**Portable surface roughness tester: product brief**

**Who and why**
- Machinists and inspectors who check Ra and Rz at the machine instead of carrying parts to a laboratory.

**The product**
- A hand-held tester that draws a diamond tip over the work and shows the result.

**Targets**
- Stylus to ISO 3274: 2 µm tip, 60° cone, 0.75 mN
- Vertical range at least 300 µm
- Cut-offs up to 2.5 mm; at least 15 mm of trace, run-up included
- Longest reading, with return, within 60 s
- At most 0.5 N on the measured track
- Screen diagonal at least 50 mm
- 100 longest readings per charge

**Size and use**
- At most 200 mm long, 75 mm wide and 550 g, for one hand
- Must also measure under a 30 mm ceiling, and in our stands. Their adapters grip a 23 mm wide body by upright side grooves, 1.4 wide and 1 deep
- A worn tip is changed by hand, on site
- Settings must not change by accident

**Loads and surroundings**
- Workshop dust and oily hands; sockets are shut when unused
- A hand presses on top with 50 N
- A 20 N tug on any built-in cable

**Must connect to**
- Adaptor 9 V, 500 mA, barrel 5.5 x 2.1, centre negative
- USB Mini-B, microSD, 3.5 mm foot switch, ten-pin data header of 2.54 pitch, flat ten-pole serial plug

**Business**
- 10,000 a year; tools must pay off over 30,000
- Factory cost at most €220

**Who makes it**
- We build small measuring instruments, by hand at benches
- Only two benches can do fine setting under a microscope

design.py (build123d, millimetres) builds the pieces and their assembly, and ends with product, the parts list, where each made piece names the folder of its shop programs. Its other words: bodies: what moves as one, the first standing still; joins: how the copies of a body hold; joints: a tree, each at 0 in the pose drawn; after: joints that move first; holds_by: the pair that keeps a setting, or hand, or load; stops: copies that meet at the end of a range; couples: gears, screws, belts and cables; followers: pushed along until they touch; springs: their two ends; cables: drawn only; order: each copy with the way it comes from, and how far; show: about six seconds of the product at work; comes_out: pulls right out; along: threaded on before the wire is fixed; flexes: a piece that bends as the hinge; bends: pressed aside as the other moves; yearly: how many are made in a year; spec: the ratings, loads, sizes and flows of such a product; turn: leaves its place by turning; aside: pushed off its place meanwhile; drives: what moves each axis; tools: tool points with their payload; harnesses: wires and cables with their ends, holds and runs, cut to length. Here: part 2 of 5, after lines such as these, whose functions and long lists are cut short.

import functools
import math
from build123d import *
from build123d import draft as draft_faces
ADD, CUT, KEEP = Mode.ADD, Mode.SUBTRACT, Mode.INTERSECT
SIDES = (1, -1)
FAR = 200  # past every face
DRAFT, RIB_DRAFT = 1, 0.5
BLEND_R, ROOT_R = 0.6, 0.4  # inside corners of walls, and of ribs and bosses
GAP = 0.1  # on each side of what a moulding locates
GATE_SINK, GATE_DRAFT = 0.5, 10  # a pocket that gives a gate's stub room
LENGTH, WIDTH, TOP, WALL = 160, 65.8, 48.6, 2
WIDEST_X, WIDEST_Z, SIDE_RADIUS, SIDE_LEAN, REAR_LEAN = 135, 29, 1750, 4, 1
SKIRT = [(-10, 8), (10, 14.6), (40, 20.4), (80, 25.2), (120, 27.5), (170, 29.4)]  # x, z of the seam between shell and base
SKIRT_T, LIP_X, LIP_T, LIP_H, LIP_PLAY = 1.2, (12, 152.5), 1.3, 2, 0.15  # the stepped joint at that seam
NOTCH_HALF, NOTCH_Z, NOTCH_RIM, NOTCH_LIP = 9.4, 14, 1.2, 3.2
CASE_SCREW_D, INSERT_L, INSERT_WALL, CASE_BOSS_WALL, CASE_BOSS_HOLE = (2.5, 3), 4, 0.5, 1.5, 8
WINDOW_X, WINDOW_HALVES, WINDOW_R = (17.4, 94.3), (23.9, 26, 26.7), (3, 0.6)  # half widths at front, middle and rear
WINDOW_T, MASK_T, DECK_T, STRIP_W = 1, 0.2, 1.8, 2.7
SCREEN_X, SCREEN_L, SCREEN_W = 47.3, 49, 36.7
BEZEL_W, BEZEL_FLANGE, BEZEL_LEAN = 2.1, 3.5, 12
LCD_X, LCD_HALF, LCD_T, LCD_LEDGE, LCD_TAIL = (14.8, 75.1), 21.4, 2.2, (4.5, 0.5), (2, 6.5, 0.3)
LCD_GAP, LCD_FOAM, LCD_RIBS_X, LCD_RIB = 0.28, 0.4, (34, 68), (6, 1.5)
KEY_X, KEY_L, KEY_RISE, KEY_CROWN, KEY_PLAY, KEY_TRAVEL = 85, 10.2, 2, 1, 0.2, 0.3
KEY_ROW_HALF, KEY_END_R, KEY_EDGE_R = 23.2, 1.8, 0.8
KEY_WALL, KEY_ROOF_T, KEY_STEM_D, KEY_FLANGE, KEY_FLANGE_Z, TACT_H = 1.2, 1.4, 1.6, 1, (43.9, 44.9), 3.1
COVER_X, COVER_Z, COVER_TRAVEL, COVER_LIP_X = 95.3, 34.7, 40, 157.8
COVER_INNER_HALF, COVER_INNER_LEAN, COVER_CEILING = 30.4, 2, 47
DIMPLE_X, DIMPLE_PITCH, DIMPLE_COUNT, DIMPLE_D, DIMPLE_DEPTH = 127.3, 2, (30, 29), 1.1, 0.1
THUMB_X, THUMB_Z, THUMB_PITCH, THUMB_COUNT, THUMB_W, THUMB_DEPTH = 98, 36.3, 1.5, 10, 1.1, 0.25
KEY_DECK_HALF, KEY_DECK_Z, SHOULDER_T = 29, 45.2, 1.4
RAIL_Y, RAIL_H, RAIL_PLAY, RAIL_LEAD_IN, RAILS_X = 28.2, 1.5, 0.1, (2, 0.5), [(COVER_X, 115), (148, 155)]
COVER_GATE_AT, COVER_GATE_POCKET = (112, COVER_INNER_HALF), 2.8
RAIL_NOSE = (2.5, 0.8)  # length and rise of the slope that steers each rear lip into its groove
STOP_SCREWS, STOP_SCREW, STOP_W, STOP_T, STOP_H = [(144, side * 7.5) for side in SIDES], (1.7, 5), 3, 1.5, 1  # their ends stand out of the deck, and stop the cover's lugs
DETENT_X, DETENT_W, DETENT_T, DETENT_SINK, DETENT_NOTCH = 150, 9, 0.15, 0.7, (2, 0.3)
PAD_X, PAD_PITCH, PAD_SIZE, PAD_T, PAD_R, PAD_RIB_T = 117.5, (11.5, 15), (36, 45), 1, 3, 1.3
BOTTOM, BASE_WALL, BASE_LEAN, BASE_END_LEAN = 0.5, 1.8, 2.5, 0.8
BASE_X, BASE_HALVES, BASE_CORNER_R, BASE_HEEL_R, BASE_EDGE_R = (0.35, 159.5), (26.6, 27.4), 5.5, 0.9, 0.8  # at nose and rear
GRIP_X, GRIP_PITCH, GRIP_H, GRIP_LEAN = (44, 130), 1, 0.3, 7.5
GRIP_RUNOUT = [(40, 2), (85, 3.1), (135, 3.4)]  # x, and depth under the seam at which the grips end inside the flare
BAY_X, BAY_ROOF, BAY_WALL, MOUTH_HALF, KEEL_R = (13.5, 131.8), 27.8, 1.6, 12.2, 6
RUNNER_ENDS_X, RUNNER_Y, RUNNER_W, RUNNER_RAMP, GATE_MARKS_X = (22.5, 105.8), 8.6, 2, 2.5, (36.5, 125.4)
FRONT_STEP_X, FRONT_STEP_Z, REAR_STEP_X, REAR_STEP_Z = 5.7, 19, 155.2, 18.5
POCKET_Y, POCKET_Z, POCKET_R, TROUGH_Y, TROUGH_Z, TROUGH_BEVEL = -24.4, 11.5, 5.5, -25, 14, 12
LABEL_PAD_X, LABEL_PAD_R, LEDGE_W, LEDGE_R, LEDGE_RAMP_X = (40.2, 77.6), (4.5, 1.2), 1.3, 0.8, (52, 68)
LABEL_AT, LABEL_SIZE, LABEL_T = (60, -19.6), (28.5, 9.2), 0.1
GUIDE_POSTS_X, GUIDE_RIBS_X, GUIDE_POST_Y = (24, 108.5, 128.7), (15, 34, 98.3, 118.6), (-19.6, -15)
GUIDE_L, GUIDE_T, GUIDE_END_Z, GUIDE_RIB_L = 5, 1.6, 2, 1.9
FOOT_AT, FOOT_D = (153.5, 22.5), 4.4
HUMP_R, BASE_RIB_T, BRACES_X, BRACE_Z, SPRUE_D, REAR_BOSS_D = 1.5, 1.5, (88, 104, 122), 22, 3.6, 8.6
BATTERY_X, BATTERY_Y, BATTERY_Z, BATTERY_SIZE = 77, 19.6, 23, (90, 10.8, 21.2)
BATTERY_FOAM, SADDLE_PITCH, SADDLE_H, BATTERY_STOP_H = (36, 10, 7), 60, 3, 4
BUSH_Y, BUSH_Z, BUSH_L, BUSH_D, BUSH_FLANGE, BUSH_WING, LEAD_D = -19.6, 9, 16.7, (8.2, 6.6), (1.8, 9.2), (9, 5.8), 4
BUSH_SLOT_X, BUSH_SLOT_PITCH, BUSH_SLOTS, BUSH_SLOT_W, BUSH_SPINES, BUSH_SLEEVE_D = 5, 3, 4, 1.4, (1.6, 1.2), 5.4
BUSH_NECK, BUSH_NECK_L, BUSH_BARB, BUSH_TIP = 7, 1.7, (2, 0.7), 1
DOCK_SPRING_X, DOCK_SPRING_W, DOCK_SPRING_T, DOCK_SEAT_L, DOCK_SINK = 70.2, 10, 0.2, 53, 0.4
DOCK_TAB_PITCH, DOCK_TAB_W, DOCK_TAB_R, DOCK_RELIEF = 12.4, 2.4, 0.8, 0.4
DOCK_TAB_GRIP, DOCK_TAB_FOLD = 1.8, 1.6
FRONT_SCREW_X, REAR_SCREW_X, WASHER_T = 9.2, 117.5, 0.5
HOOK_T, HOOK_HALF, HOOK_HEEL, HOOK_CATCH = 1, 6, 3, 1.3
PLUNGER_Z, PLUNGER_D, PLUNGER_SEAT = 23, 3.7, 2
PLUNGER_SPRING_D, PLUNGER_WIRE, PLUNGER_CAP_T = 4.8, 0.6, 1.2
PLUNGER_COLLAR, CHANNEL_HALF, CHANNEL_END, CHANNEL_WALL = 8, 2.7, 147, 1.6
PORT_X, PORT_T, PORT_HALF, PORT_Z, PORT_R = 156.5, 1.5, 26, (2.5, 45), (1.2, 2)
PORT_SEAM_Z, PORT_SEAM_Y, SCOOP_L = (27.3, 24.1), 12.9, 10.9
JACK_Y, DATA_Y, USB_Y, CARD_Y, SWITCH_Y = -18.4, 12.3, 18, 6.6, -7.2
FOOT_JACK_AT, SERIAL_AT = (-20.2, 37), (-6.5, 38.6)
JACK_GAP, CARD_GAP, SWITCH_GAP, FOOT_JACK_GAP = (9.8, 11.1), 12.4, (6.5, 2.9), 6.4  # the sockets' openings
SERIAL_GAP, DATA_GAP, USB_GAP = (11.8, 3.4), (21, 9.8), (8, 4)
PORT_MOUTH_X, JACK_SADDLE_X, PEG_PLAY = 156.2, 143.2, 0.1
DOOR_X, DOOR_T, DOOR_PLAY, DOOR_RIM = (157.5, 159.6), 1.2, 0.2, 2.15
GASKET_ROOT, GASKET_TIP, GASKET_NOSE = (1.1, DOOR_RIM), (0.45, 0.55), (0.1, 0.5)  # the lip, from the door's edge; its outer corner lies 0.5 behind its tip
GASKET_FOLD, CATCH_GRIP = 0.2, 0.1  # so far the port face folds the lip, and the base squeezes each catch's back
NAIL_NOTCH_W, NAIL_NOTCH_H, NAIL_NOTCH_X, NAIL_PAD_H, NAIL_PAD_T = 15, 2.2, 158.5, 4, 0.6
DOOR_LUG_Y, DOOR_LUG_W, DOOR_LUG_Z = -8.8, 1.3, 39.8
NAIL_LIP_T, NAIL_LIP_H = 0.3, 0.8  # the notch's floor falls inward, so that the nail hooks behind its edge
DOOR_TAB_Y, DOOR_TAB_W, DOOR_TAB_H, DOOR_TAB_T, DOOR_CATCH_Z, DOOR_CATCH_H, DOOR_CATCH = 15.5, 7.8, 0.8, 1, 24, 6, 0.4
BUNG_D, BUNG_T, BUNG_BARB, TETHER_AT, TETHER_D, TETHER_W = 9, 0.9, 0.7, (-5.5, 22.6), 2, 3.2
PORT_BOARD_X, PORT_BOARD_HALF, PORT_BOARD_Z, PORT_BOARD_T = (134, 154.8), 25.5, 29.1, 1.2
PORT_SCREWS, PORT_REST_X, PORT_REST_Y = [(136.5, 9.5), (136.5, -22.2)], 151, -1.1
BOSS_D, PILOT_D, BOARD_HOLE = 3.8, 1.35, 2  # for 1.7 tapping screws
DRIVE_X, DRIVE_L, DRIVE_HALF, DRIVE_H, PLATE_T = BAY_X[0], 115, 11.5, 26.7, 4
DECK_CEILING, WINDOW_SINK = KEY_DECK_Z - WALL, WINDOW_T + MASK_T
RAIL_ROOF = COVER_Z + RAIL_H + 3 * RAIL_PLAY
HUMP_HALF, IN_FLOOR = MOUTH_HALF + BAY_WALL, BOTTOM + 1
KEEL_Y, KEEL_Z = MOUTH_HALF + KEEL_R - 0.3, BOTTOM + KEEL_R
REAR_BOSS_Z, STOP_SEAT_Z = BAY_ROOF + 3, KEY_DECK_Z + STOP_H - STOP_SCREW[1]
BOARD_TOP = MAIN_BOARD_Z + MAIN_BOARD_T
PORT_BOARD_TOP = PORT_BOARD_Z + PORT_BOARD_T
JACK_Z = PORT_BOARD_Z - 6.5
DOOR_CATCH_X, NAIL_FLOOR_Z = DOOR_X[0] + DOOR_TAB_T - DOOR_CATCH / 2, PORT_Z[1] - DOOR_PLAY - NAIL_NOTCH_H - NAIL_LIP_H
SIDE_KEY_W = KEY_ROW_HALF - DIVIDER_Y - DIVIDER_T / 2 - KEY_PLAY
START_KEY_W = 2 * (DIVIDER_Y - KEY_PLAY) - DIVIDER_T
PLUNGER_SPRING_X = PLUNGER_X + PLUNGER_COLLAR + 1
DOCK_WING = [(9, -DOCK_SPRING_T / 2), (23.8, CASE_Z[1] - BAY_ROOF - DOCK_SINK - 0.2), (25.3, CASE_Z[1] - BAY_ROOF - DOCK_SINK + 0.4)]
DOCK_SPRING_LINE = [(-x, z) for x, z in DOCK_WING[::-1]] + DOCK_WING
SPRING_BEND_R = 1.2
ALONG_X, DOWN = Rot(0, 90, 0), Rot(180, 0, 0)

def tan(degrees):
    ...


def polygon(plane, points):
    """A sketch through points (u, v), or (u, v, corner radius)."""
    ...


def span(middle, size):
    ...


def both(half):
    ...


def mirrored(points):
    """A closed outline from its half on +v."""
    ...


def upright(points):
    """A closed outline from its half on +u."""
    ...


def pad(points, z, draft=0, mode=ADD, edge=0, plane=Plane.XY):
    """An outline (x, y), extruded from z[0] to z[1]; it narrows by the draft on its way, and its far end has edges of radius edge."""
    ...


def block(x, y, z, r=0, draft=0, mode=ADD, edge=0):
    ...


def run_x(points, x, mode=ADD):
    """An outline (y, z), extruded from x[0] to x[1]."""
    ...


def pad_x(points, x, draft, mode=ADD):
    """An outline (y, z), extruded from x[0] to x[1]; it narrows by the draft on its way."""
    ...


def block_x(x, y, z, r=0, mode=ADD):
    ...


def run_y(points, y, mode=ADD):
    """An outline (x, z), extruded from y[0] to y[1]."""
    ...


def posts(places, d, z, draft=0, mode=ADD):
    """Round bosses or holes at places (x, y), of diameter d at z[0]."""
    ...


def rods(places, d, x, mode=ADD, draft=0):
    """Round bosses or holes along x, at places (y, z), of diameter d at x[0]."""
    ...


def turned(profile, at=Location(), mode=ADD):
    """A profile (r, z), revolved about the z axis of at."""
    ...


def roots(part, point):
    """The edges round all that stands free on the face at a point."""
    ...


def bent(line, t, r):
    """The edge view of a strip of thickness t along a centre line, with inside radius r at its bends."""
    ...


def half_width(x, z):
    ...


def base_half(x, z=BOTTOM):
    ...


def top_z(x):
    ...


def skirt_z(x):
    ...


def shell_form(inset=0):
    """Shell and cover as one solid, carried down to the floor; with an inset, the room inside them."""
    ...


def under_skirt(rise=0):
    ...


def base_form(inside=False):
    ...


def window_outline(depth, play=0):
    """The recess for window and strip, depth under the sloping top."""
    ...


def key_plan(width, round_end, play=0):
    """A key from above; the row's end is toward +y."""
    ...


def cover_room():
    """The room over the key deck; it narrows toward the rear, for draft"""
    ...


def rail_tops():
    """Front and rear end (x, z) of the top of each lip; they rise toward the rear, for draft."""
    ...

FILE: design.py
def make_cover():
    underside = COVER_Z + RAIL_PLAY
    with BuildPart() as cover:
        add(shell_form())
        block((COVER_X, FAR), both(FAR), (underside, FAR), mode=KEEP)
        mouth = cover.faces().sort_by(Axis.X)[0]
        chamfer(mouth.edges().filter_by_position(Axis.Z, underside + 1, FAR), 0.2)
        add(cover_room(), mode=CUT)
        run_x(upright([(PORT_HALF + GAP, COVER_Z), (PORT_HALF, PORT_Z[1], PORT_R[1])]), (COVER_LIP_X - 1, FAR), CUT)
        # Two lips on each side run in the rail groove; the rear ones leave it, and have a nose to find it again
        for front, rear in rail_tops():
            for side in SIDES:
                run_y([front, rear, (rear[0], underside), (front[0], underside)], (side * RAIL_Y, side * (COVER_INNER_HALF + 2 * GAP)))
        nose, (run, rise) = RAILS_X[-1][0], RAIL_NOSE
        for side in SIDES:
            pad([(nose, side * RAIL_Y), (nose + run, side * RAIL_Y), (nose, side * (RAIL_Y + rise))], (underside, RAIL_ROOF), mode=CUT)
        posts([COVER_GATE_AT], COVER_GATE_POCKET, (underside, underside + GATE_SINK), GATE_DRAFT, CUT)
        # Stop lugs and the detent's two notches
        for x, y in STOP_SCREWS:
            stop = x - STOP_SCREW[0] / 2 - COVER_TRAVEL
            block((stop - STOP_T, stop), span(y, STOP_W), (COVER_CEILING, KEY_DECK_Z + 2 * GAP), r=ROOT_R)
        fillet(roots(cover, (PAD_X, 0, COVER_CEILING)), ROOT_R)
        for x in (DETENT_X, DETENT_X - COVER_TRAVEL):
            z = COVER_CEILING - (x - COVER_X) * tan(RIB_DRAFT)
            run_y([*[(end, z - GAP) for end in span(x, DETENT_NOTCH[0])], (x, z + DETENT_NOTCH[1])], span(0, DETENT_W + 1), CUT)
        # Thumb grips: V grooves that run out at the top of each flank
        for side in SIDES:
            for x in (THUMB_X + k * THUMB_PITCH for k in range(THUMB_COUNT)):
                flank = half_width(x, THUMB_Z)
                groove = [(x, side * (flank - THUMB_DEPTH)), *[(edge, side * (flank + THUMB_DEPTH / 4)) for edge in span(x, 1.25 * THUMB_W)]]
                extrude(polygon(Plane.XY.offset(THUMB_Z), groove), TOP - THUMB_Z, dir=(0, -side * tan(SIDE_LEAN), 1), mode=CUT)
        # Dimpled top
        with Locations((DIMPLE_X, 0, TOP - DIMPLE_DEPTH)):
            with GridLocations(DIMPLE_PITCH, DIMPLE_PITCH, *DIMPLE_COUNT):
                Cone(0, DIMPLE_D, 2 * DIMPLE_DEPTH, align=(Align.CENTER, Align.CENTER, Align.MIN), mode=CUT)
    return cover.part


def drive_bay():
    """The hollow for the drive, with a step at each end and the keel's rounded edge along one side."""
    lean = DRIVE_H * tan(DRAFT)
    with BuildPart() as bay:
        for x, roof in (((FRONT_STEP_X, BAY_X[0] + 2), FRONT_STEP_Z), ((BAY_X[0] - lean, BAY_X[1] + lean), BAY_ROOF), ((BAY_X[1] - 2, REAR_STEP_X), REAR_STEP_Z)):
            block(x, both(MOUTH_HALF), (0, roof), draft=DRAFT, edge=BLEND_R)
        run_x([(MOUTH_HALF - 1, 0), (KEEL_Y + 1, 0), (KEEL_Y + 1, BOTTOM - 0.1),
               (KEEL_Y - KEEL_R, BOTTOM - 0.1, KEEL_R), (KEEL_Y - KEEL_R, KEEL_Z + 1), (MOUTH_HALF - 1, KEEL_Z + 1)], (FRONT_STEP_X + 0.3, REAR_STEP_X - 0.3))
    return bay.part


def trough_roof(rise=0):
    """Seen from the side: low over the pocket, and up a ramp to the lead's trough."""
    (foot, head), low, high = LEDGE_RAMP_X, POCKET_Z + rise, TROUGH_Z + rise
    return [(0, 0), (LENGTH, 0), (LENGTH, high), (head, high, 10), (foot, low, 10), (0, low)]


def lead_trough():
    """The hollow beside the bay: the spare-cable pocket, a ledge past the label's pad, and the lead's trough."""
    inner, knee = 2 - MOUTH_HALF, TROUGH_Y + TROUGH_BEVEL
    with BuildPart() as trough:
        pad([(FRONT_STEP_X, inner), (REAR_STEP_X, inner), (REAR_STEP_X, knee - 0.6, 1.2), (REAR_STEP_X - TROUGH_BEVEL, TROUGH_Y, 1.2), (FRONT_STEP_X, POCKET_Y, POCKET_R)], (0, TROUGH_Z + 1), DRAFT)
        run_y(trough_roof(), both(WIDTH), KEEP)
        fillet([e for e in trough.edges() if e.bounding_box().min.Z > 1 and e.center().Y < inner - 1], BLEND_R)
        with BuildPart(mode=CUT) as island:
            block(LABEL_PAD_X, (-WIDTH, -MOUTH_HALF - LEDGE_W + 0.3), (TROUGH_Z + 1, BOTTOM - 0.05), draft=RIB_DRAFT)
            for edge, radius in zip(island.edges().group_by(Axis.Z)[0].filter_by(Axis.Y).sort_by(Axis.X), LABEL_PAD_R):
                fillet(edge, radius)
            fillet(island.faces().sort_by(Axis.Y)[-1].edges().sort_by(Axis.Z)[:-1], 1)
    return trough.part


def ledge_blend():
    """Rounds the edge between the trough's roof and the bay."""
    length = (FRONT_STEP_X + 1, REAR_STEP_X - 1)
    with BuildPart() as blend:
        block((0, LENGTH), (-MOUTH_HALF, 0), (0, TROUGH_Z + 2 * LEDGE_R), draft=DRAFT)
        run_y(trough_roof(), (-MOUTH_HALF - LEDGE_R, -NOTCH_HALF))
        block(length, both(WIDTH), (KEEL_Z, TOP), mode=KEEP)
        fillet([e for e in blend.edges() if abs(e.center().Y + MOUTH_HALF) < LEDGE_R / 2 and e.bounding_box().size.X > 1 and e.center().Z < TROUGH_Z + LEDGE_R], LEDGE_R)
    return blend.part


def detector_notch():
    """Low under the nose's lip, and as high as the hook behind it."""
    roof = FRONT_STEP_Z - HOOK_T
    with BuildPart() as notch:
        block((-2, BAY_X[0]), both(NOTCH_HALF + 0.15), (0, FRONT_STEP_Z), draft=DRAFT)
        run_y([(-1, 0), (-1, NOTCH_Z), (NOTCH_LIP, NOTCH_Z, 1), (NOTCH_LIP + 1, roof, 1), (FRONT_SCREW_X, roof), (FRONT_SCREW_X, 0)], both(WIDTH), KEEP)
        fillet([e for e in notch.edges() if e.bounding_box().min.Z > 1 and abs(e.center().Y) > 1], BLEND_R)
    return notch.part


def jack_section(play=0):
    """The adaptor jack's body, on its board at z = 0."""
    return upright([(4.2 + play, 0, 0), (4.2 + play, 10.6 + play, 4 + play)])


def base_room():
    """The inside of the base, round the walls of trough, keel and port recess"""
    cradle, outside = BATTERY_Z - BATTERY_SIZE[2] / 2, -WIDTH / 2
    (pad_front, pad_rear), ledge, step = (LABEL_PAD_X[0] + BAY_WALL, LABEL_PAD_X[1] - BAY_WALL), -HUMP_HALF - LEDGE_W, FRONT_STEP_X - BAY_WALL
    with BuildPart() as room:
        add(base_form(inside=True))
        for side in SIDES:  # the flanks lean out behind the grips
            plan = [(x, side * (base_half(x) - inset)) for x, inset in zip((*GRIP_X, *GRIP_X[::-1]), (2.1, 2.1, 6, 6))]
            extrude(polygon(Plane.XY.offset(IN_FLOOR + 2), plan), BAY_ROOF, dir=(0, side * tan(GRIP_LEAN), 1))
        with BuildPart(mode=CUT):
            pad([(1, -HUMP_HALF - 0.5), (step, -HUMP_HALF - 0.5), (step, -MOUTH_HALF), (LENGTH - 1, -MOUTH_HALF), (LENGTH - 1, -MOUTH_HALF - 0.5), (LENGTH - 1 + outside + MOUTH_HALF, outside),
                 (pad_rear, outside), (pad_rear, ledge, BLEND_R), (pad_front, ledge, BLEND_R), (pad_front, outside), (1, outside)], (IN_FLOOR, TROUGH_Z + 2), DRAFT)
            run_y(trough_roof(BAY_WALL), both(WIDTH), KEEP)
        run_y([(pad_front - 1, IN_FLOOR), (pad_front + 4, IN_FLOOR), (pad_front + 4, BOTTOM + BASE_WALL - 0.1), (pad_front - 0.2, BOTTOM + BASE_WALL - 0.1, 3.4), (pad_front - 0.2, KEEL_Z), (pad_front - 1, KEEL_Z)], (outside, -HUMP_HALF), CUT)
        run_x([(MOUTH_HALF, IN_FLOOR), (KEEL_Y + 1, IN_FLOOR), (KEEL_Y + 1, BOTTOM + BASE_WALL - 0.1),
               (HUMP_HALF - 0.3, BOTTOM + BASE_WALL - 0.1, KEEL_R - BASE_WALL), (HUMP_HALF - 0.3, KEEL_Z + 1), (MOUTH_HALF, KEEL_Z + 1)], (step + 0.3, LENGTH), CUT)
        block((PORT_X - PORT_T - 0.3, LENGTH), both(WIDTH), (IN_FLOOR, PORT_BOARD_Z - 0.5), draft=0.6, mode=CUT)
        # Cores in the port's jambs, and in the wall between trough and grip
        for side in SIDES:
            block((PORT_X - 4.5, PORT_X + BAY_WALL), span(side * (PORT_HALF + 2.5), 1.5), (DOOR_CATCH_Z + 1.3, PORT_BOARD_Z + 2), r=BLEND_R, draft=-DRAFT)
        block((LABEL_PAD_X[1], GRIP_X[1] - 1), span(TROUGH_Y - 1.5, 1.1), (POCKET_Z, BAY_ROOF), r=0.5, draft=-DRAFT)
        # The battery's two saddles and two end ribs
        for pitch, top in ((SADDLE_PITCH, cradle + SADDLE_H), (BATTERY_SIZE[0] + BASE_RIB_T + GAP, cradle + BATTERY_STOP_H)):
            for x in span(BATTERY_X, pitch):
                block(span(x, BASE_RIB_T), (MOUTH_HALF, WIDTH / 2), (IN_FLOOR, top), draft=RIB_DRAFT, mode=CUT)
        rods([(BATTERY_Y, cradle + BATTERY_SIZE[1] / 2)], BATTERY_SIZE[1], span(BATTERY_X, SADDLE_PITCH + 2 * BASE_RIB_T))
        # Braces from the flank across the trough's roof, to the hump and to the port board's boss
        for x, y in (*[(x, -MOUTH_HALF) for x in (*BRACES_X, JACK_SADDLE_X)], PORT_SCREWS[1]):
            block(span(x, BASE_RIB_T), (outside, y), (POCKET_Z - 1, BRACE_Z), draft=RIB_DRAFT, mode=CUT)
        # The last one is a saddle for the adaptor jack: with the port's sill, it takes the plug's leverage
        run_x([(JACK_Y + y, PORT_BOARD_Z - z, r) for y, z, r in jack_section(GAP)], span(JACK_SADDLE_X, 2 * BASE_RIB_T))
    return room.part


def cable_guides():
    """T-shaped posts and wall ribs by turns, between which the cable is wedged."""
    tip, bar = GUIDE_POST_Y
    with BuildPart() as guides:
        for x in GUIDE_POSTS_X + GUIDE_RIBS_X:
            roof, wall = (POCKET_Z, POCKET_Y) if x < LABEL_PAD_X[0] else (TROUGH_Z, TROUGH_Y)
            if x in GUIDE_POSTS_X:
                block(span(x, GUIDE_L), (bar - GUIDE_T, bar), (roof + 0.2, GUIDE_END_Z), r=BLEND_R, draft=DRAFT, edge=0.4)
            reach = (tip, bar - 0.5) if x in GUIDE_POSTS_X else (wall - 1, wall + GUIDE_RIB_L)
            block(span(x, GUIDE_T), reach, (roof + 0.2, GUIDE_END_Z + 0.5), r=BLEND_R, draft=DRAFT, edge=0.4)
    return guides.part


def roof_recesses():
    """In the bay's roof: the dock spring's seat, a slot with a ramp for each of its tabs, and the gate marks."""
    seat, edge = BAY_ROOF + DOCK_SINK, DOCK_SPRING_W / 2 + 0.05
    top = seat + DOCK_TAB_GRIP
    with BuildPart() as recesses:
        block(span(DOCK_SPRING_X, DOCK_SEAT_L), span(0, DOCK_SPRING_W + 0.6), (BAY_ROOF, seat))
        for side in SIDES:
            for slot in (span(x, DOCK_TAB_W + 0.2) for x in span(DOCK_SPRING_X, DOCK_TAB_PITCH)):
                section = [(edge - 1.1, BAY_ROOF), (edge + 3.2, BAY_ROOF), (edge, seat), (edge, top, DOCK_TAB_R), (edge + 1, top), (edge + 1, top + 1), (edge - 1.1, top + 1)]
                run_x([(side * y, *rest) for y, *rest in section], slot)
        for x in GATE_MARKS_X:
            turned([(0, -1), (2.3, -1), (2.3, 0), (1.6, 0.4), (0.6, 0.4), (0.4, 0.1), (0, 0.1)], Pos(x, 0, BAY_ROOF))
    return recesses.part


def port_recess():
    """For the door, with its tab pockets and catch grooves; and the seam that the panel stands on, with its openings."""
    wall, (high, low) = (PORT_X - PORT_T - 0.3, PORT_X + 1), PORT_SEAM_Z
    with BuildPart() as recess:
        pad_x(upright([(PORT_HALF, PORT_Z[0], PORT_R[0]), (PORT_HALF, TOP)]), (PORT_X, LENGTH + 1), -RIB_DRAFT)
        run_x([(-PORT_HALF, TOP), (-PORT_HALF, high), (PORT_SEAM_Y, high), (PORT_SEAM_Y, low), (PORT_HALF, low), (PORT_HALF, TOP)], wall)
        block((wall[0] - 0.5, wall[1]), span(JACK_Y, JACK_GAP[0]), (PORT_BOARD_Z, PORT_BOARD_Z - JACK_GAP[1]), draft=DRAFT)
        block(wall, span(SWITCH_Y, SWITCH_GAP[0]), (PORT_BOARD_Z - SWITCH_GAP[1], TOP))
        for side in SIDES:
            block((PORT_X + 0.2, DOOR_X[0] + DOOR_TAB_T), span(side * DOOR_TAB_Y, DOOR_TAB_W + 0.5), (PORT_Z[0] - 1.1, PORT_Z[0]))
            block((PORT_X, DOOR_X[0] + DOOR_TAB_T - CATCH_GRIP), (side * (PORT_HALF - 1), side * (PORT_HALF + DOOR_CATCH + 0.05)), (DOOR_CATCH_Z - DOOR_CATCH_H / 2 - 0.3, TOP))
    return recess.part


def side_grips():
    """Serrated pads that lean out from the flanks and run out in the flare."""
    foot, count = BOTTOM + 1, round(2 * (GRIP_X[1] - GRIP_X[0]) / GRIP_PITCH)
    with BuildPart() as grips:
        for side in SIDES:
            teeth = [(x := GRIP_X[0] + k * GRIP_PITCH / 2, side * (base_half(x, foot) + (GRIP_H if k % 2 else 0.03))) for k in range(count + 1)]
            root = [(x, side * (base_half(x) - BASE_WALL + 0.1)) for x in GRIP_X[::-1]]
            extrude(polygon(Plane.XY.offset(foot), teeth + root), BAY_ROOF, dir=(0, side * tan(GRIP_LEAN), 1))
        run_y([*[(x, skirt_z(x) - drop) for x, drop in GRIP_RUNOUT], (GRIP_RUNOUT[-1][0], 0), (GRIP_RUNOUT[0][0], 0)], both(WIDTH), KEEP)
    return grips.part


def over_seam():
    """What the upper shell takes up above the seam; it leaves the lips, and the hump's front end."""
    with BuildPart() as room:
        block((SKIRT[0][0] + 2, SKIRT[-1][0] - 2), both(WIDTH / 2 + 5), (0, TOP))
        add(under_skirt(), mode=CUT)
        for wall, x, half in ((SKIRT_T, LIP_X, WIDTH), (WALL, (0, LIP_X[0]), HUMP_HALF)):
            with BuildPart(mode=CUT):
                add(shell_form(wall + LIP_PLAY))
                block(x, both(half), (-1, TOP), mode=KEEP)
    return room.part


def base_corners():
    """The inside corners between the base's walls, and the roots of its ribs: radius, direction, and a point beside each."""
    floor, low, high, rear = BOTTOM + BASE_WALL, POCKET_Z + BAY_WALL, TROUGH_Z + BAY_WALL, PORT_X - PORT_T - 1
    saddles = [x for pitch in (SADDLE_PITCH, BATTERY_SIZE[0] + BASE_RIB_T) for x in span(BATTERY_X, pitch)]
    return [
        (ROOT_R, Axis.Z, [(x, y, PLUNGER_Z) for x in BAY_X for y in both(MOUTH_HALF)]),  # bay
        (ROOT_R, Axis.Z, [(x, y, high) for x in (FRONT_STEP_X, REAR_STEP_X) for y in both(MOUTH_HALF)]),  # its two steps
        (ROOT_R, Axis.X, [(LEDGE_RAMP_X[0] - 5, -MOUTH_HALF - LEDGE_W, POCKET_Z)]),  # ledge
        (BLEND_R, Axis.Z, [(rear, y, POCKET_Z) for y in (*both(PORT_HALF), HUMP_HALF)]),  # port wall
        (BLEND_R, Axis.Z, [(FRONT_STEP_X - BAY_WALL, y, POCKET_Z) for y in both(NOTCH_HALF + BAY_WALL)]),  # notch
        (BLEND_R, Axis.X, [(LABEL_PAD_X[0], -HUMP_HALF, low), (PORT_REST_X, -HUMP_HALF, high), (LABEL_AT[0], -HUMP_HALF - LEDGE_W, floor)]),  # the hump's foot
        (BLEND_R, Axis.X, [(GUIDE_RIBS_X[1], POCKET_Y - BASE_WALL, low)]),  # the pocket's roof
        (BAY_WALL / 2, Axis.Y, [(BAY_X[0] - BAY_WALL, y, FRONT_STEP_Z + BAY_WALL) for y in both(RUNNER_Y)]),  # the hump's front end
        (ROOT_R, Axis.Y, [(x, JACK_Y, high) for brace in (*BRACES_X, JACK_SADDLE_X) for x in span(brace, BASE_RIB_T)]),  # braces
        (ROOT_R, Axis.Y, [(x, BATTERY_Y, floor) for saddle in saddles for x in span(saddle, BASE_RIB_T)]),  # battery ribs
        (ROOT_R, Axis.Z, [(x, HUMP_HALF, POCKET_Z) for saddle in saddles for x in span(saddle, BASE_RIB_T)]),  # where they meet the hump
        (ROOT_R, Axis.Z, [(x, PORT_HALF, POCKET_Z) for x in span(PORT_REST_X, BAY_WALL)]),  # the port board's rest
        (BLEND_R, Axis.X, [(CHANNEL_END - 5, y, PLUNGER_Z - CHANNEL_HALF) for y in both(CHANNEL_HALF)]),  # the plunger channel's floor
        (ROOT_R, Axis.Z, [(BAY_X[1] + BAY_WALL, y, PLUNGER_Z) for y in both(CHANNEL_HALF)]),  # its front end
        (ROOT_R, Axis.Z, [(BAY_X[1] + BAY_WALL, y, PLUNGER_Z) for y in span(PORT_SCREWS[0][1], BASE_RIB_T)]),  # the ribs of the port board's bosses
        (ROOT_R, Axis.X, [(GUIDE_POSTS_X[-1], y, high) for y in span(PORT_SCREWS[1][1], BASE_RIB_T)]),
        (ROOT_R, Axis.Y, [(rear, RUNNER_Y, REAR_STEP_Z + BAY_WALL)]),  # the rear step, and the rest on it, at the port wall
        (ROOT_R, Axis.Z, [(rear, PORT_REST_Y - BASE_RIB_T / 2, PLUNGER_Z)]),
        (ROOT_R, Axis.Z, [(x, TROUGH_Y, BUSH_Z) for x in (LABEL_PAD_X[0] + BAY_WALL, LABEL_PAD_X[1])]),  # the label pad's ends
        (ROOT_R, Axis.Z, [(FRONT_STEP_X - BAY_WALL, -HUMP_HALF - LEDGE_W, BUSH_Z)]),  # inside the nose
        (ROOT_R, Axis.Z, [(BASE_X[0] + BASE_WALL, y, BUSH_Z) for y in both(NOTCH_HALF + BAY_WALL)]),
        (ROOT_R, Axis.Z, [(x, GUIDE_POST_Y[1] - GUIDE_T, BUSH_Z) for post in GUIDE_POSTS_X for x in span(post, GUIDE_T)]),  # cable guides
        (ROOT_R, Axis.Z, [(x, TROUGH_Y, BUSH_Z) for rib in GUIDE_RIBS_X for x in span(rib, GUIDE_T)]),
        (ROOT_R, Axis.Z, [(BAY_X[1] + BAY_WALL, y, PLUNGER_Z) for y in both(CHANNEL_HALF + CHANNEL_WALL)]),  # round the plunger's channel and the hump's rear end
        (ROOT_R, Axis.X, [(CHANNEL_END - 5, y, REAR_STEP_Z + BAY_WALL) for y in both(CHANNEL_HALF + CHANNEL_WALL)]),
    ]

def make_base():
    channel_top = PLUNGER_Z + CHANNEL_HALF
    with BuildPart() as scoop:  # for a fingernail under the card
        with BuildSketch():
            Ellipse(SCOOP_L, CARD_GAP / 2 - GAP)
            split(bisect_by=Plane.XZ)
        revolve(axis=Axis.X)
        scale(by=(1, 1, 0.25))
    with BuildPart() as base:
        add(base_form())
        add(shell_form(), mode=KEEP)
        add(under_skirt(LIP_H), mode=KEEP)
        add(base_room(), mode=CUT)
        with BuildPart():  # the hump over the bay, its two steps and the notch
            block((BAY_X[0] - BAY_WALL - 0.4, BAY_X[1] + BAY_WALL + 0.4), both(HUMP_HALF), (IN_FLOOR, BAY_ROOF + BAY_WALL), r=2.2, draft=DRAFT, edge=HUMP_R)
            block((FRONT_STEP_X - BAY_WALL, BAY_X[0] + 2), both(HUMP_HALF), (IN_FLOOR, FRONT_STEP_Z + BAY_WALL), draft=DRAFT, edge=HUMP_R)
            block((BAY_X[1] - 2, PORT_X + 2), both(HUMP_HALF), (IN_FLOOR, REAR_STEP_Z + BAY_WALL), draft=DRAFT, edge=HUMP_R)
            block((1.5, BAY_X[0]), both(NOTCH_HALF + BAY_WALL), (IN_FLOOR, FRONT_STEP_Z - HOOK_T + BAY_WALL), draft=DRAFT, edge=HUMP_R)
            block(span(DOCK_SPRING_X, DOCK_TAB_PITCH + 6), span(0, DOCK_SPRING_W + 6), (BAY_ROOF + 1, BAY_ROOF + DOCK_SINK + DOCK_TAB_GRIP), r=1.5, draft=20)
        add(over_seam(), mode=CUT)
        block_x((0.25, FRONT_STEP_X), both(NOTCH_HALF + NOTCH_RIM), (SKIRT[0][1], NOTCH_Z + NOTCH_RIM), r=0.9)
        for hollow in (drive_bay(), lead_trough(), ledge_blend(), detector_notch(), roof_recesses(), port_recess()):
            add(hollow, mode=CUT)
        add(cable_guides())
        with BuildPart():  # ramped runners, the hook's bed and the feet
            for side in SIDES:
                for x in ((BAY_X[0] - 1.2, RUNNER_ENDS_X[0]), (RUNNER_ENDS_X[1], BAY_X[1] + 1.2)):
                    block(x, span(side * RUNNER_Y, RUNNER_W), (BAY_ROOF + 0.2, DRIVE_H + 0.3), r=0.95)
            run_y([(RUNNER_ENDS_X[0] - RUNNER_RAMP, DRIVE_H), (RUNNER_ENDS_X[0] + 0.2, BAY_ROOF), (RUNNER_ENDS_X[1] - 0.2, BAY_ROOF), (RUNNER_ENDS_X[1] + RUNNER_RAMP, DRIVE_H)], both(WIDTH), CUT)
            block((FRONT_STEP_X - 0.5, FRONT_SCREW_X - 0.8), both(MOUTH_HALF), (FRONT_STEP_Z + 0.2, FRONT_STEP_Z - HOOK_T))
            for side in SIDES:
                turned([(0, 0), (FOOT_D / 2 - BOTTOM, 0, 1.2), (FOOT_D / 2, BOTTOM), (0, BOTTOM)], Pos(FOOT_AT[0], side * FOOT_AT[1], 0))
        with BuildPart():  # bosses for the rear case screw and the sprue, ribbed ones for the port board; the plunger's channel and the back of the scoop
            for x, d in ((REAR_SCREW_X, REAR_BOSS_D), (DOCK_SPRING_X, SPRUE_D)):
                posts([(x, 0)], d, (BAY_ROOF + 1, REAR_BOSS_Z), 10)
            for place, roof in zip(PORT_SCREWS, (REAR_STEP_Z, TROUGH_Z)):
                posts([place], BOSS_D, (roof + 1, PORT_BOARD_Z), RIB_DRAFT)
            block((BAY_X[1] + 1, PORT_SCREWS[0][0]), span(PORT_SCREWS[0][1], BASE_RIB_T), (REAR_STEP_Z + 1, BAY_ROOF), draft=RIB_DRAFT)
            block((BRACES_X[-1], PORT_SCREWS[1][0]), span(PORT_SCREWS[1][1], BASE_RIB_T), (TROUGH_Z + 1, BAY_ROOF), draft=RIB_DRAFT)
            block((BAY_X[1] + 0.5, CHANNEL_END + CHANNEL_WALL), both(CHANNEL_HALF + CHANNEL_WALL), (REAR_STEP_Z + 1, channel_top), r=BLEND_R, draft=DRAFT)
            block((PORT_X - 2.7, PORT_X - 1), span(CARD_Y, CARD_GAP - 0.2), (REAR_STEP_Z + 1, PORT_SEAM_Z[0]), draft=RIB_DRAFT)
        with BuildPart():  # two rests under the port board's rear edge, which take the plugs' leverage
            block((PORT_REST_X, PORT_X - PORT_T - GAP / 2), span(PORT_REST_Y, BASE_RIB_T), (REAR_STEP_Z + 1, PORT_BOARD_Z), draft=RIB_DRAFT)
            block((PORT_X - PORT_T - 1, PORT_X - 1), span(PORT_REST_Y, BASE_RIB_T), (REAR_STEP_Z + 1, PORT_SEAM_Z[0]), draft=RIB_DRAFT)
            block(span(PORT_REST_X, BAY_WALL + GAP), (PORT_BOARD_HALF - BAY_WALL, PORT_HALF + 1), (IN_FLOOR, PORT_BOARD_Z), draft=RIB_DRAFT)
        with BuildPart(mode=CUT):
            # Label recess, the bush's notch, the hook's seat and the scoop
            block(span(LABEL_AT[0], LABEL_SIZE[0] + 0.6), span(LABEL_AT[1], LABEL_SIZE[1] + 0.6), (0, BOTTOM + 2 * LABEL_T), r=1.5)
            block((LABEL_PAD_X[1] - BAY_WALL - 0.5, LABEL_PAD_X[1] + 0.8), span(BUSH_Y, BUSH_NECK + 0.2), (TROUGH_Z + BAY_WALL + 1, BUSH_Z - BUSH_NECK / 2), draft=RIB_DRAFT)
            block((FRONT_SCREW_X - HOOK_HEEL - 0.1, BAY_X[0]), both(HOOK_HALF + 0.2), (NOTCH_Z, FRONT_STEP_Z), r=0.4)
            add(Pos(PORT_X + 0.3, CARD_Y, PORT_SEAM_Z[0] + 0.3) * ALONG_X * scoop.part)
            # Case screws
            posts([(FRONT_SCREW_X, 0)], CASE_SCREW_D[0] + 4 * GAP, (FRONT_STEP_Z, FRONT_STEP_Z + BAY_WALL))
            posts([(FRONT_SCREW_X, 0)], CASE_SCREW_D[0] + 2 * (INSERT_WALL + CASE_BOSS_WALL), (BAY_ROOF + BAY_WALL + 1, FRONT_STEP_Z + BAY_WALL), 0.5)
            turned([(0, 0), (3.1, 0), (3.1, 0.1), (1.7, 1.5), (1.7, 4), (0, 4)], Pos(REAR_SCREW_X, 0, BAY_ROOF))
            # Plunger channel and pilot holes
            block((BAY_X[1] + BAY_WALL - 0.1, CHANNEL_END + 0.06), both(CHANNEL_HALF + 0.1), (BAY_ROOF + 2, PLUNGER_Z - CHANNEL_HALF), draft=RIB_DRAFT)
            run_x(upright([(PLUNGER_D / 2 + 0.08, PLUNGER_Z - PLUNGER_D / 2 - 0.05, 1.8), (PLUNGER_D / 2 + 0.2, BAY_ROOF + 2)]), (BAY_X[1] - 0.8, BAY_X[1] + 2))
            posts(PORT_SCREWS, PILOT_D + 0.05, (PORT_BOARD_Z, REAR_STEP_Z + BAY_WALL), 0.5)
        # Fillets round what stands on the hump, and along its foot
        fillet(roots(base, (GATE_MARKS_X[0], 0, BAY_ROOF + BAY_WALL)), ROOT_R)
        fillet([base.edges().filter_by(Axis.X).sort_by_distance((x + 5, -HUMP_HALF, TROUGH_Z + BAY_WALL))[0] for x in BRACES_X], BLEND_R)
        for radius, axis, points in base_corners():
            along = base.edges().filter_by(lambda edge: abs((edge % 0.5).dot(axis.direction)) > 0.9)
            fillet([along.sort_by_distance(point)[0] for point in points], radius)
        add(side_grips())
    return base.part


def pane(depth, thickness):
    """A layer in the window's recess, cut round strip and keys."""
    with BuildPart() as layer:
        extrude(window_outline(depth, GAP), thickness, dir=(0, 0, 1))
        block((WINDOW_X[1] - STRIP_W - GAP, FAR), both(FAR), both(FAR), mode=CUT)
        block(span(KEY_X, KEY_L + 0.5), both(KEY_ROW_HALF + 0.25), both(FAR), r=KEY_END_R + 0.25, mode=CUT)
    return layer.part


def make_window():
    return pane(WINDOW_SINK, WINDOW_T)


def make_window_mask():
    """The self-adhesive black film that borders the screen."""
    with BuildPart() as mask:
        add(pane(MASK_T, MASK_T))
        block(span(SCREEN_X, SCREEN_L + 2), span(0, SCREEN_W + 1), both(FAR), r=0.5, mode=CUT)
    return mask.part


def make_screen_bezel():
    """A dark funnel from the window down to the screen; its flange lies under the deck."""
    floor, (front, rear) = BOARD_TOP + LCD_T + LCD_GAP, span(SCREEN_X, SCREEN_L + 2 * BEZEL_FLANGE)
    with BuildPart() as bezel:
        block(span(SCREEN_X, SCREEN_L + 2 * BEZEL_W), span(0, SCREEN_W + 2 * BEZEL_W), (floor, TOP), r=1, draft=DRAFT)
        for depth, half, mode in ((GAP, FAR, KEEP), (DECK_T, LCD_HALF, ADD)):
            run_y([(front, floor), (rear, floor), *[(x, top_z(x) - WINDOW_SINK - depth) for x in (rear, front)]], both(half), mode)
        fillet(roots(bezel, (rear - 0.5, 0, top_z(rear) - WINDOW_SINK - DECK_T)), LIP_PLAY)
        block(span(SCREEN_X, SCREEN_L), span(0, SCREEN_W), (floor, TOP), r=0.5, draft=-BEZEL_LEAN, mode=CUT)
    return bezel.part


def make_strip():
    with BuildPart() as strip:
        extrude(window_outline(WINDOW_SINK, GAP), WINDOW_SINK + 0.1, dir=(0, 0, 1))
        block((WINDOW_X[1] - STRIP_W, FAR), both(FAR), both(FAR), mode=KEEP)
        fillet(strip.faces().sort_by(Axis.Z)[-1].edges(), 0.2)
    return strip.part


def key(width, round_end):
    """A crowned key cap."""
    (low, high), crest = KEY_FLANGE_Z, top_z(KEY_X) + KEY_RISE
    bow = ((KEY_L / 2 - 0.1) ** 2 + KEY_CROWN**2) / (2 * KEY_CROWN)
    crown = Pos(0, 0, crest - bow) * Rot(90, 0, 0)
    with BuildPart() as hollow:
        pad([(x, y, max(r, BLEND_R)) for x, y, r in key_plan(width, round_end, -KEY_WALL)], (low, crest), DRAFT)
        with Locations(crown):
            Cylinder(bow - KEY_ROOF_T, WIDTH, mode=KEEP)
        posts([(0, 0)], KEY_STEM_D, (BOARD_TOP + TACT_H, crest), -DRAFT, CUT)
        fillet(hollow.faces().sort_by(Axis.Z)[-1].edges(), ROOT_R)
    with BuildPart() as cap:
        pad(key_plan(width, round_end), (low, crest + 1), RIB_DRAFT)
        with Locations(crown):
            Cylinder(bow, WIDTH, mode=KEEP)
        fillet(cap.faces().sort_by(Axis.Z)[-1].edges().filter_by(Axis.Y), KEY_EDGE_R)
        block(span(0, KEY_L + 2 * KEY_FLANGE), span(0, width - 4 * KEY_FLANGE), (low, high), r=ROOT_R, draft=DRAFT)
        fillet(cap.edges().filter_by(Axis.Y).filter_by_position(Axis.Z, *span(high, GAP)).sort_by(Axis.X)[1:-1], KEY_PLAY)
        posts([(0, 0)], KEY_STEM_D, (BOARD_TOP + TACT_H, high), -DRAFT)
        add(hollow.part, mode=CUT)
    return cap.part


def make_start_key():
    return key(START_KEY_W, False)


def make_side_key():
    return key(SIDE_KEY_W, True)


def make_port_panel():
    x, top, ear = (PORT_X - PORT_T, PORT_X), DECK_CEILING - GAP / 2, PORT_HALF + 0.85
    edge, shoulder, lintel, (high, low) = PORT_HALF - 0.1, PORT_BOARD_Z + 0.4, PORT_BOARD_Z + 0.05, PORT_SEAM_Z
    with BuildPart() as panel:
        run_x([(-edge, high), (PORT_SEAM_Y + 0.1, high), (PORT_SEAM_Y + 0.1, low), (edge, low),
               *upright([(edge, shoulder), (ear, shoulder), (ear, top, BLEND_R), (edge - 0.1, top), (edge - 0.1, KEY_DECK_Z)])], x)
        bore = FOOT_JACK_GAP / 2
        turned([(0, -PORT_T), (bore, -PORT_T), (bore, -0.4), (bore + 0.4, 0), (0, 0)], Pos(PORT_X, *FOOT_JACK_AT) * ALONG_X, CUT)
        block_x(x, *map(span, SERIAL_AT, SERIAL_GAP), r=0.3, mode=CUT)
        block_x(x, span(DATA_Y, DATA_GAP[0]), (PORT_BOARD_TOP, PORT_BOARD_TOP + DATA_GAP[1]), r=0.3, mode=CUT)
        block_x(x, span(USB_Y, USB_GAP[0]), (lintel - USB_GAP[1], lintel), r=0.3, mode=CUT)
        for y, width in ((JACK_Y, JACK_GAP[0]), (CARD_Y, CARD_GAP)):
            block_x(x, span(y, width), (0, lintel), mode=CUT)
        block_x(x, span(SWITCH_Y, SWITCH_GAP[0]), (0, PORT_BOARD_Z - 0.4), mode=CUT)
    return panel.part


def door_outline(inset):
    gap = DOOR_PLAY + inset
    return upright([(PORT_HALF - gap, z + inward * gap, max(r - gap, ROOT_R)) for z, inward, r in zip(PORT_Z, SIDES, PORT_R)])


def door_catches(mode):
    """Two rubber blocks in the rim, each with a lead-in and a steep back; together they hold about 10 N, and 4 N at the nail notch frees them."""
    rim, back, root, crest = DOOR_X[0], DOOR_X[0] + DOOR_TAB_T, PORT_HALF - DOOR_PLAY - DOOR_RIM, PORT_HALF + DOOR_CATCH
    catch = [(rim, root), (rim, PORT_HALF - GAP / 2), (DOOR_CATCH_X - GAP, crest), (DOOR_CATCH_X, crest), (back, PORT_HALF), (back, root)]
    for side in SIDES:
        pad([(x, side * y) for x, y in catch], span(DOOR_CATCH_Z, DOOR_CATCH_H), mode=mode)


def make_port_door():
    inside, top = DOOR_X[1] - DOOR_T, PORT_Z[1] - DOOR_PLAY
    with BuildPart() as door:
        run_x(door_outline(0), DOOR_X)
        fillet(door.faces().sort_by(Axis.X)[-1].edges(), 0.3)
        run_x(door_outline(DOOR_RIM), (DOOR_X[0], inside), CUT)
        fillet(door.faces().filter_by(Axis.X).sort_by(Axis.X)[1].edges(), 0.3)
        block_x((DOOR_X[0], inside), span(0, NAIL_NOTCH_W + 3), (NAIL_FLOOR_Z - 1, top - 1), r=0.8)
        block_x((DOOR_X[0], inside), span(DOOR_LUG_Y, DOOR_LUG_W), (DOOR_LUG_Z, top - 1), r=0.4)
        # The nail notch, undercut behind its pull lip
        block_x((NAIL_NOTCH_X, FAR), span(0, NAIL_NOTCH_W), (top - NAIL_NOTCH_H, FAR), r=0.6, mode=CUT)
        run_y([(NAIL_NOTCH_X, NAIL_FLOOR_Z), (DOOR_X[1] - NAIL_LIP_T, top - NAIL_NOTCH_H), (NAIL_NOTCH_X, top - NAIL_NOTCH_H)], span(0, NAIL_NOTCH_W - 1.2), CUT)
        for side in SIDES:
            block_x((DOOR_X[0], DOOR_X[0] + DOOR_TAB_T), span(side * DOOR_TAB_Y, DOOR_TAB_W), (PORT_Z[0] - DOOR_TAB_H, PORT_Z[0] + 1), r=0.3)
        door_catches(CUT)
        rods([(JACK_Y, JACK_Z)], BUNG_D + 2 * BUNG_BARB, (DOOR_X[0], inside), CUT)
        rods([(JACK_Y, JACK_Z)], BUNG_D, DOOR_X, CUT)
        rods([TETHER_AT], TETHER_D, DOOR_X, CUT)
    return door.part


def make_door_gasket():
    """A lip leans outward from the door's rim, and folds against the port face with about 3.5 N in all."""
    rim, tip, top, (corner, behind) = DOOR_X[0], PORT_X - GASKET_FOLD, PORT_Z[1] - DOOR_PLAY, GASKET_NOSE
    faces = ([(rim, GASKET_ROOT[0]), (tip + behind, corner), (tip, GASKET_TIP[0])], [(rim, GASKET_ROOT[1]), (tip, GASKET_TIP[1])])
    with BuildPart() as gasket:
        for face, mode in zip(faces, (ADD, CUT)):
            loft([polygon(Plane.YZ.offset(x), door_outline(inset)) for x, inset in face], ruled=True, mode=mode)
        door_catches(ADD)
        # The pad behind the nail notch stays clear of the port face
        block_x((rim - NAIL_PAD_T, rim), span(0, NAIL_NOTCH_W + 1), (top - NAIL_PAD_H, top - DOOR_RIM + GAP), r=0.6)
        rods([(k * NAIL_NOTCH_W * 0.4, top - (NAIL_PAD_H + DOOR_RIM) / 2) for k in (-1, 0, 1)], 0.7, (rim - NAIL_PAD_T, rim), CUT)
    return gasket.part


def make_jack_cap():
    """A hollow bung for the adaptor's hole in the door, on a tether; z = 0 is the door's outer face."""
    reach, r, stud, t = TETHER_AT[0] - JACK_Y, BUNG_D / 2, TETHER_D / 2, DOOR_T
    with BuildPart() as cap:
        turned([(0, BUNG_T), (r + BUNG_T, BUNG_T, 0.3), (r + BUNG_T, 0), (r, 0), (r, -t), (r + BUNG_BARB, -t), (r + BUNG_BARB, -1.5 * t), (r + 0.2, -2 * t),
                (r - 1, -2 * t), (r - 1, BUNG_T - t), (0, BUNG_T - t)])
        block(span(0, TETHER_W), (r, reach + TETHER_D), (0, BUNG_T), r=1.2)
        turned([(0, 0), (stud, 0), (stud, -t), (stud + 0.5, -t), (stud - 0.3, -t - 1.4), (0, -t - 1.4)], Pos(0, reach, 0))
    return cap.part


def make_label():
    with BuildPart() as label:
        block(span(0, LABEL_SIZE[0]), span(0, LABEL_SIZE[1]), (0, LABEL_T), r=1.2)
    return label.part


# ---------------------------------------------------------------- dock and lead


def make_dock_hook():
    with BuildPart() as hook:
        tongue = BAY_X[0] - FRONT_SCREW_X
        pad(mirrored([(x, y, 0.5) for x, y in ((-HOOK_HEEL, HOOK_HALF), (tongue - 0.4, HOOK_HALF), (tongue - 0.4, HOOK_HALF / 2), (tongue + HOOK_CATCH, HOOK_HALF / 2))]), (0, HOOK_T))
        posts([(0, 0)], CASE_SCREW_D[0] + 2 * GAP, (0, HOOK_T), mode=CUT)
    return hook.part


def dock_spring_plan(tip, reach=DOCK_WING[-1][0]):
    """From above: each of the four tabs lies between two reliefs, and reaches to y = tip."""
    half, root = DOCK_SPRING_W / 2, DOCK_SPRING_W / 2 - DOCK_TAB_R - 2 * DOCK_SPRING_T
    edge = [(-reach, half)]
    for a, b in (span(x, DOCK_TAB_W) for x in span(0, DOCK_TAB_PITCH)):
        edge += [(a - DOCK_RELIEF, half), (a - DOCK_RELIEF, root, 0.15), (a, root, 0.15), (a, tip), (b, tip), (b, root, 0.15), (b + DOCK_RELIEF, root, 0.15), (b + DOCK_RELIEF, half)]
    return mirrored([*edge, (reach, half)])


def make_dock_spring(folded=True):
    """Two wings that press the drive down on hook and plunger; z = 0 is its seat. Four tabs pass through the bay's roof, and are folded over on it."""
    leg, top = (DOCK_SPRING_W - DOCK_SPRING_T) / 2, DOCK_TAB_GRIP + DOCK_SPRING_T / 2
    shortcut = (2 - math.pi / 2) * (DOCK_TAB_R + DOCK_SPRING_T / 2)
    end = [(leg, top), (leg + DOCK_TAB_FOLD, top)] if folded else [(leg, top + DOCK_TAB_FOLD - shortcut)]
    with BuildPart() as spring:
        run_y(bent(DOCK_SPRING_LINE, DOCK_SPRING_T, SPRING_BEND_R), span(0, DOCK_SPRING_W))
        pad(dock_spring_plan(DOCK_SPRING_W / 2 - DOCK_TAB_R - DOCK_SPRING_T, FAR), both(5), mode=KEEP)
        for side in SIDES:
            for x in span(0, DOCK_TAB_PITCH):
                line = [(side * y, z) for y, z in ((0, -DOCK_SPRING_T / 2), (leg, -DOCK_SPRING_T / 2), *end)]
                run_x(bent(line, DOCK_SPRING_T, DOCK_TAB_R), span(x, DOCK_TAB_W))
    return spring.part


def plunger_profile():
    """Nose, collar and spring pilot as (r, z)."""
    r, collar, pilot = PLUNGER_D / 2, CHANNEL_HALF - 0.1, 1.6
    return [(0, 0), (r - 0.9, 0), (r, 1), (r, PLUNGER_COLLAR), (collar, PLUNGER_COLLAR), (collar, PLUNGER_COLLAR + 1), (pilot, PLUNGER_COLLAR + 1),
            (pilot, PLUNGER_COLLAR + 5.7), (pilot - 0.3, PLUNGER_COLLAR + 6), (0, PLUNGER_COLLAR + 6)]


def make_plunger():
    with BuildPart() as plunger:
        turned(plunger_profile())
    return plunger.part


def tube(outer, inner, length):
    with BuildPart() as ring:
        turned([(inner / 2, 0), (outer / 2, 0), (outer / 2, length), (inner / 2, length)])
    return ring.part


def make_plunger_spring():
    return tube(PLUNGER_SPRING_D, PLUNGER_SPRING_D - 2 * PLUNGER_WIRE, CHANNEL_END - PLUNGER_SPRING_X)


def make_plunger_cap():
    with BuildPart() as cap:
        block((BAY_X[1] + BAY_WALL + 0.1, CHANNEL_END + CHANNEL_WALL), both(CHANNEL_HALF + CHANNEL_WALL), (CHANNEL_HALF, CHANNEL_HALF + PLUNGER_CAP_T), r=0.5)
        run_y([(BAY_X[1] + 0.15, PLUNGER_D / 2 + 0.05), (BAY_X[1] + BAY_WALL - 0.1, PLUNGER_D / 2 + 0.05), (BAY_X[1] + BAY_WALL - 0.1, CHANNEL_HALF), (BAY_X[1] + 2, CHANNEL_HALF),
               (BAY_X[1] + 2, BAY_ROOF - PLUNGER_Z + 0.5), (BAY_X[1] + 0.15, BAY_ROOF - PLUNGER_Z + 0.5)], span(0, PLUNGER_D))
    return cap.part


def make_lead_bush():
    """The lead's strain relief, moulded onto its jacket; the origin is on its axis, at the trough's front wall."""
    roof, (flange_t, flange_w), (wing_l, wing_y), neck = TROUGH_Z - BUSH_Z, BUSH_FLANGE, BUSH_WING, BUSH_NECK / 2
    with BuildPart() as bush:
        block_x((0, flange_t), span(0, flange_w), (-flange_w / 2, roof), r=0.8)
        block((0, wing_l), (-flange_w / 2, wing_y), (roof - 1, roof), r=1.2)
        block((0, wing_l), span(0, LEAD_D), (0, roof))
        # The neck, with two barbs that snap in behind the wall
        pad(mirrored([(0, neck), (-BUSH_NECK_L, neck), (-BUSH_NECK_L, neck + BUSH_BARB[1]), (-BUSH_NECK_L - BUSH_BARB[0], neck - 0.3)]), (-neck, roof))
        turned([(0, flange_t), (BUSH_D[0] / 2, flange_t), (BUSH_D[1] / 2, BUSH_L, 0.5), (0, BUSH_L)], ALONG_X)
        with BuildPart(mode=CUT):  # windows between four spines, down to the sleeve round the lead
            for k in range(BUSH_SLOTS):
                block(span(BUSH_SLOT_X + k * BUSH_SLOT_PITCH, BUSH_SLOT_W), span(0, flange_w), (-flange_w / 2, roof - 1))
            block(both(BUSH_L), span(0, BUSH_SPINES[0]), both(roof), mode=CUT)
            block(both(BUSH_L), both(roof), span(0, BUSH_SPINES[1]), mode=CUT)
            rods([(0, 0)], BUSH_SLEEVE_D, both(BUSH_L), CUT)
        rods([(0, 0)], LEAD_D, both(BUSH_L), CUT)
    return bush.part
